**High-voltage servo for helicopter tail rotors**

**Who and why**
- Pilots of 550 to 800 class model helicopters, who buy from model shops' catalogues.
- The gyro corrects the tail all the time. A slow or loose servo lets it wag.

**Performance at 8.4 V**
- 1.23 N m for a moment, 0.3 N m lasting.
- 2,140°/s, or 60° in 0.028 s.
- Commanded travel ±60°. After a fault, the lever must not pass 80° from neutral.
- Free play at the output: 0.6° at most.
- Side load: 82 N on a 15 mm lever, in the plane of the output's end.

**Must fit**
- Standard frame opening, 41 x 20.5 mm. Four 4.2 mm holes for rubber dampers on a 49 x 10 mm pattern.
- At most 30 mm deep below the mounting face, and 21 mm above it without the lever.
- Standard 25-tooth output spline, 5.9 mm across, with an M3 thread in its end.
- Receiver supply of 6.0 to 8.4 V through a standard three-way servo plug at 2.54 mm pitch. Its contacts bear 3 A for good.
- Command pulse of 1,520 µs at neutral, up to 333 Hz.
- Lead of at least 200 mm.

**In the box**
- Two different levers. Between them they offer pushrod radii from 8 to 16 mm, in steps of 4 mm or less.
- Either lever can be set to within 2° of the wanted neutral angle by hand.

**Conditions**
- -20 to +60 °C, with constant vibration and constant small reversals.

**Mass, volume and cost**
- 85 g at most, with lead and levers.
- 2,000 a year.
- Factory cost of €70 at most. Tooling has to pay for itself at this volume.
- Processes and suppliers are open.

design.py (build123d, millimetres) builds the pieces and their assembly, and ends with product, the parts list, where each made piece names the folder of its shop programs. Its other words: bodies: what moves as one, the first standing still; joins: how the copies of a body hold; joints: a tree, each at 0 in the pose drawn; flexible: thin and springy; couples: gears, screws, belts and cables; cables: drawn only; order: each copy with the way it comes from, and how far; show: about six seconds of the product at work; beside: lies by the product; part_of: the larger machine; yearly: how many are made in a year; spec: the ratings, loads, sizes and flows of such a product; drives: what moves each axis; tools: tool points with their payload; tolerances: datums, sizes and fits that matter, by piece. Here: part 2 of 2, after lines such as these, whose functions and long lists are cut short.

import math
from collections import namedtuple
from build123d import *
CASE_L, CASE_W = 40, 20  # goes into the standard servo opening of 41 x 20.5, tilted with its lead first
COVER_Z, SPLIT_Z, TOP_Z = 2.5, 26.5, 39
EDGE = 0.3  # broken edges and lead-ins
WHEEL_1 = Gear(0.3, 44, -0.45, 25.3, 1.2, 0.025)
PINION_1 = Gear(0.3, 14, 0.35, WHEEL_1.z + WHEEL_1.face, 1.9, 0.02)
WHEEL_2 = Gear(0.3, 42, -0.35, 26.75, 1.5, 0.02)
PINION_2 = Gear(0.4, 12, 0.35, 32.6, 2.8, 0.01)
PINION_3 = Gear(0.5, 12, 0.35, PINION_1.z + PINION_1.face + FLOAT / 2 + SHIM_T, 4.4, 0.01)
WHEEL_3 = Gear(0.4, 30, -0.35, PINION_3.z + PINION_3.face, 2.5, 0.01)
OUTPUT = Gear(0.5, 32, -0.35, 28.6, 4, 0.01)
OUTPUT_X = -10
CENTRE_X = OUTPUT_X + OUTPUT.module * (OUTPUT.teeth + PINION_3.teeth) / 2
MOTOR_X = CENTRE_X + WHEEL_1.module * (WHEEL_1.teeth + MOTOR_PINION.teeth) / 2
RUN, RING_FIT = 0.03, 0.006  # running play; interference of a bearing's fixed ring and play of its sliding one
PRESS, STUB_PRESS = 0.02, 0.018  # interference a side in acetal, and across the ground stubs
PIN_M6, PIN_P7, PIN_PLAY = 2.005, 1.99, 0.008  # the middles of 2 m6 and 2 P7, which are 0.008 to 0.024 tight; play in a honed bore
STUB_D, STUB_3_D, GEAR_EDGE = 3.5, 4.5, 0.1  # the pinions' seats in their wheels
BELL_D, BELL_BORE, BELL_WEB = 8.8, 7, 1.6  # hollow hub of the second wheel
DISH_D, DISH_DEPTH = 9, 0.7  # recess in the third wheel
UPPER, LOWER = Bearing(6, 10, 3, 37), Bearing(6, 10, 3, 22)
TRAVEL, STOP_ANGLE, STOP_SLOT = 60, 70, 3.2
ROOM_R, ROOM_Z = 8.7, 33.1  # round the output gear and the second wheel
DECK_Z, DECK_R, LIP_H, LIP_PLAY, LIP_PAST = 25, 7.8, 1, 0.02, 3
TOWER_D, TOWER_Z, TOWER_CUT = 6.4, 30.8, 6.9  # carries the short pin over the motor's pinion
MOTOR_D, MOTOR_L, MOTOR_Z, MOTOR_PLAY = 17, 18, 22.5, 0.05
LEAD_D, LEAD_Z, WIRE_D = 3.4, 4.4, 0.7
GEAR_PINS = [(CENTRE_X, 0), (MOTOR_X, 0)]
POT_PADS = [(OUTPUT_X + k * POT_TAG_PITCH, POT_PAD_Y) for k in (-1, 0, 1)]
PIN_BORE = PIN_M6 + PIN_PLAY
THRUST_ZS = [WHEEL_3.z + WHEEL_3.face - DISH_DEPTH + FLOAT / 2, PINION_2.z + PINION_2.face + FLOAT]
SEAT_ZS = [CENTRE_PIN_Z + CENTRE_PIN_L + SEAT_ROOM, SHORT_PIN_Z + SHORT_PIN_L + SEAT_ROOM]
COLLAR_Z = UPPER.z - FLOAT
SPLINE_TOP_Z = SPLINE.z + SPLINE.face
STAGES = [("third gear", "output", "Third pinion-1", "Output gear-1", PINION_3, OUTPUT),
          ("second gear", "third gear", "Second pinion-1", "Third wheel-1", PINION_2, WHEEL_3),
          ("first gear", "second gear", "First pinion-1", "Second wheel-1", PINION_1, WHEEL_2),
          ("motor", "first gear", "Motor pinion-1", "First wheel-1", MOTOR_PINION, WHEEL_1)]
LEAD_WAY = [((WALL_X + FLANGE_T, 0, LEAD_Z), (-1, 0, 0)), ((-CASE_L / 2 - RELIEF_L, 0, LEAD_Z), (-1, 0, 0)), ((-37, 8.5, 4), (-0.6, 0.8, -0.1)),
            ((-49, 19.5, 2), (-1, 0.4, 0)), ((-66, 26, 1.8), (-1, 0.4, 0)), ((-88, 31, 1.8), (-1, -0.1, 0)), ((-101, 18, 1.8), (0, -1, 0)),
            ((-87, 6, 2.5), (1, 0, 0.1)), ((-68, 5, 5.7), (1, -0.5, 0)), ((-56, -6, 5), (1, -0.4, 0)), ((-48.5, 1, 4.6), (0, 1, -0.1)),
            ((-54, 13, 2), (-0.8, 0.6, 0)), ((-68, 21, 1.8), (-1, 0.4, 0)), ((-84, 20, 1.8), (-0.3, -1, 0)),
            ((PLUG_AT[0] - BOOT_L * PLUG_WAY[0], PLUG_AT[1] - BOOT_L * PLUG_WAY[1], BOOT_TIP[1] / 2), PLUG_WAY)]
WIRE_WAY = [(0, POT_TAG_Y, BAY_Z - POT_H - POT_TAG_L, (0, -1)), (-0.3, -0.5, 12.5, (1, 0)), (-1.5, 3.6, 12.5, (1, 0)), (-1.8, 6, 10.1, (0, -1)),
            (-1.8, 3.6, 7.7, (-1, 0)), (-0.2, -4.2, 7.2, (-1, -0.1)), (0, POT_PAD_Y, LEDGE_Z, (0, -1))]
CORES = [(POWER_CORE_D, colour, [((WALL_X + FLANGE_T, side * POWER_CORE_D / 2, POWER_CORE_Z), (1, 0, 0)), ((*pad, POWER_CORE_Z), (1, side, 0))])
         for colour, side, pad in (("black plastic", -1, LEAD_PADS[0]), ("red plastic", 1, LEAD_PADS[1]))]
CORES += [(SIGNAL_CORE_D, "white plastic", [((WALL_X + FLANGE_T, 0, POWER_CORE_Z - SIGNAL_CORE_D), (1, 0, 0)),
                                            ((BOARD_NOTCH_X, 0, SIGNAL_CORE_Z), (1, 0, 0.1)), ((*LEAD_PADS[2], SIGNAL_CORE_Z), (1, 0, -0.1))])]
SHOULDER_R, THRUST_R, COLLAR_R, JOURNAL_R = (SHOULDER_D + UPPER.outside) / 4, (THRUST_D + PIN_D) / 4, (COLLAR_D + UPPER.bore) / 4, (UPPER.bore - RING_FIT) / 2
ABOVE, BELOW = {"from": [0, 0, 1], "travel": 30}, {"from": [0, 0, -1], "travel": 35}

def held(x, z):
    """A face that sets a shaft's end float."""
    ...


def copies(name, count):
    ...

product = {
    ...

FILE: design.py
    "joints": [
        {"name": "output", "type": "hinge", "on": "case", "moves": "output", "at": [OUTPUT_X, 0, UPPER.z], "axis": [0, 0, 1], "range": [-TRAVEL, TRAVEL]},  # the commanded travel; the stop pin ends it at STOP_ANGLE
        {"name": "third gear", "type": "hinge", "on": "case", "moves": "third gear", "at": [CENTRE_X, 0, WHEEL_3.z], "axis": [0, 0, 1]},
        {"name": "second gear", "type": "hinge", "on": "case", "moves": "second gear", "at": [MOTOR_X, 0, PINION_2.z], "axis": [0, 0, 1]},
        {"name": "first gear", "type": "hinge", "on": "case", "moves": "first gear", "at": [CENTRE_X, 0, PINION_1.z], "axis": [0, 0, 1]},
        {"name": "motor", "type": "hinge", "on": "case", "moves": "rotor", "at": [MOTOR_X, 0, MOTOR_Z], "axis": [0, 0, 1]},
    ],
    "couples": [{"follows": follows, "drive": drive, "ratio": -big.teeth / small.teeth, "between": [a, b]} for follows, drive, a, b, small, big in STAGES],
    "drives": [{"joint": "output", "by": ["Motor stator-1", "Motor rotor-1"], "rated": 0.3, "peak": 1.23, "speed": 2140, "brake": False}],
    "part_of": "model helicopter",
    # Lips and rooms leave 0.04 to 0.07 of play across, and still go together when both stand worst. The faces that set each shaft's end float are cut with the joint face, and leave 0.04 of it at the least.
    "tolerances": {
        "Middle case": {"general": "ISO 2768-fH", "datums": [[0, CASE_W / 2 - EDGE, SPLIT_Z], [OUTPUT_X, 0, LOWER.z + 1]],
                        "features": [{"at": [OUTPUT_X, 0, LOWER.z + 1], "d": LOWER.outside - RING_FIT, "size": "JS6", "ra": 0.8},
                                     *[{"at": [x, 0, SPLIT_Z + EDGE], "size": [-0.02, 0], "position": 0.025} for x in (OUTPUT_X - ROOM_R + LIP_PLAY, MOTOR_X + ROOM_R - LIP_PLAY)],
                                     *[{"at": [x, y, z - 1], "d": PIN_P7, "size": [-0.006, 0.004], "position": 0.02} for (x, y), z in zip(GEAR_PINS, (WHEEL_1.z, TOWER_Z))],
                                     {"at": [MOTOR_X, 0, MOTOR_Z - 1], "d": MOTOR_D + MOTOR_PLAY, "size": "H7", "position": 0.04},
                                     held(OUTPUT_X - SHOULDER_R, LOWER.z), held(CENTRE_X + THRUST_R, WHEEL_1.z), held(MOTOR_X + THRUST_R, TOWER_Z)]},
        "Top case": {"general": "ISO 2768-fH", "datums": [[0, CASE_W / 2 - EDGE, SPLIT_Z], [OUTPUT_X, 0, UPPER.z + 1]],
                     "features": [{"at": [OUTPUT_X, 0, UPPER.z + 1], "d": UPPER.outside - RING_FIT, "size": "JS6", "ra": 0.8},
                                  *[{"at": [x, 0, SPLIT_Z + EDGE], "size": "H6", "position": 0.015} for x in (OUTPUT_X - ROOM_R, MOTOR_X + ROOM_R)],
                                  *[{"at": [x, y, z - 1], "d": PIN_BORE, "size": "H7", "position": 0.02} for (x, y), z in zip(GEAR_PINS, SEAT_ZS)],
                                  held(OUTPUT_X - SHOULDER_R, UPPER.z + UPPER.width), *[held(x + THRUST_R, z) for (x, _), z in zip(GEAR_PINS, THRUST_ZS)]]},
        "Output gear": {"general": "ISO 2768-fH", "datums": [[COLLAR_R, 0, LOWER.z + LOWER.width - OUTPUT.z], [JOURNAL_R, 0, LOWER.z + 1 - OUTPUT.z]],
                        "features": [*[{"at": [JOURNAL_R, 0, size.z + 1 - OUTPUT.z], "size": "js5", "ra": 0.4} for size in (LOWER, UPPER)], held(COLLAR_R, COLLAR_Z - OUTPUT.z)]},
        **{name: {"general": "ISO 2768-fH", "datums": [[THRUST_R, 0, 0], [0, 0, 1]],
                  "features": [{"at": [0, 0, 1], "d": PIN_BORE, "size": "JS6", "ra": 0.2}, held(THRUST_R, length),
                               {"at": [(stub + STUB_PRESS) / 2, 0, length - EDGE], "size": "js5", "ra": 0.4}]}
           for name, length, stub in (("First pinion", PINION_1.face + WHEEL_1.face, STUB_D), ("Second pinion", PINION_2.z + PINION_2.face - TOWER_Z, STUB_D),
                                      ("Third pinion", PINION_3.face + WHEEL_3.face - DISH_DEPTH, STUB_3_D))},
        **{name: {"features": [{"at": [0, 0, z], "d": stub, "size": "JS5", "ra": 0.4}]}
           for name, z, stub in (("First wheel", WHEEL_1.face / 2, STUB_D), ("Second wheel", PINION_2.z - WHEEL_2.z - BELL_WEB / 2, STUB_D),
                                 ("Third wheel", WHEEL_3.face / 2, STUB_3_D))},
    },
    "beside": ["Cross horn-1", "Star horn-1", "Horn screw-1"],
    "tools": [{"on": "Output gear-1", "at": [OUTPUT_X, 0, SPLINE_TOP_Z], "payload_kg": 2}],  # a servo is rated by torque; this is a pushrod's 20 N at the lasting torque
    # Rails: 6.0 to 8.4 V from the receiver through the lead, 9 A at stall, feeds the bridge; 3.3 V, 30 mA, from the board's regulator feeds the controller and the sensors.
    # Current: a shunt and amplifier in the supply let the controller cut each pulse at 9 A, also in a reversal. After 0.2 s of that it folds back to 2.2 A,
    # under the 3 A that the standard plug bears for good, and lower if its own temperature sensor asks; a stall warms the contacts by about 4 K.
    # Motor: three half bridges on the driver board, through its three phase terminals. Hall sensors: three timer inputs, through five terminals.
    # Potentiometer: 3.3 V, ground and a converter input, through three wires. Command pulse: a timer input, through the lead's third core. No brake, fan or stop button.
    "cables": [
        {"d": LEAD_D, "finish": "black rubber", "through": [["case", list(at), list(way)] for at, way in LEAD_WAY]},
        *[{"d": d, "finish": colour, "through": [["case", list(at), list(way)] for at, way in points]} for d, colour, points in CORES],
        *[{"d": WIRE_D, "finish": colour, "through": [["case", [x + shift, y, z], [0, *way]] for shift, y, z, way in WIRE_WAY]}
          for (x, _), colour in zip(POT_PADS, ("black plastic", "white plastic", "red plastic"))],
    ],
    "order": [
        {"put": ["Middle case-1"]},
        {"put": ["Centre pin-1", "Short pin-1"], **ABOVE},
        {"put": ["Lower bearing inner ring-1", "Lower bearing outer ring-1"], **ABOVE},
        {"group": "motor", "steps": [{"put": ["Motor stator-1", "Motor rotor-1"]}, {"put": ["Motor pinion-1"], **ABOVE}]},
        {"put": ["@motor"], **BELOW},
        {"put": copies("Motor screw, thread lock", 2), **ABOVE},
        {"put": ["Potentiometer body-1", "Potentiometer shaft-1"], **BELOW},  # with its wires on, and set to mid travel
        {"put": copies("Sensor screw, thread lock", 2), **BELOW},
        {"put": ["Strain relief-1"], **BELOW},  # it is threaded on the lead, and goes in with the wired board
        {"put": ["Driver board-1"], **BELOW},  # lead and sensor wires are soldered outside the case, the motor's terminals with the board on its ledge
        # the bore of each compound gear gets its last honing after the wheel is pressed on, which closes it by 0.008
        {"group": "first gear", "steps": [{"put": ["First wheel-1"]}, {"put": ["First pinion-1"], **ABOVE}]},
        {"put": ["@first gear"], **ABOVE},
        {"put": ["Shim-1"], **ABOVE},
        {"group": "second gear", "steps": [{"put": ["Second wheel-1"]}, {"put": ["Second pinion-1"], **ABOVE}]},
        {"put": ["@second gear"], **ABOVE},
        {"group": "output", "steps": [{"put": ["Output gear-1"]}, {"put": ["Stop pin-1"], **ABOVE}, {"put": ["Sensor coupling-1"], **BELOW}]},
        {"put": ["@output"], **ABOVE},  # the journal is 1 mm into its bearing before the fork meets the sensor's blade and turns it into line
        {"group": "third gear", "steps": [{"put": ["Third pinion-1"]}, {"put": ["Third wheel-1"], **ABOVE}]},
        {"put": ["@third gear"], **ABOVE},  # then meshes and pins are greased; the grease is not drawn
        {"group": "top", "steps": [{"put": ["Top case-1"]}, {"put": ["Upper bearing inner ring-1", "Upper bearing outer ring-1"], **BELOW}]},
        {"put": ["@top"], **ABOVE},
        {"put": copies("Top screw, thread lock", 2), **ABOVE},
        {"group": "cover", "steps": [{"put": ["Bottom cover-1"]}, {"put": ["Thermal pad-1", *copies("Board cushion", 2)], **ABOVE}]},
        {"put": ["@cover"], **BELOW},
        {"put": copies("Case screw, thread lock", 4), **BELOW},
        {"put": ["Label-1"], **ABOVE},
        {"put": ["Plug-1", "Cross horn-1", "Star horn-1", "Horn screw-1"], **ABOVE},
    ],
    "show": [{"move": {"output": angle}, "seconds": seconds} for angle, seconds in ((TRAVEL, 1), (-TRAVEL, 1.8), (0, 1), (20, 0.5), (-20, 0.7), (10, 0.5), (0, 0.5))],
    "spec": {"grams": 92,  # with lead, horns, horn screw and the board's components; 85 are allowed
             "volts": 8.4, "watts": 15,  # an estimate at the lasting torque; a stall draws about 76 W until the current limit folds back
             "celsius": [-20, 60], "use": "model helicopter",
             "loads": [{"joint": "output", "newton_metres": 1.23},
                       {"on": "Output gear-1", "newtons": 82, "way": [0, 1, 0], "at": [OUTPUT_X, 0, SPLINE_TOP_Z]}]},  # stall force on a 15 mm horn
}
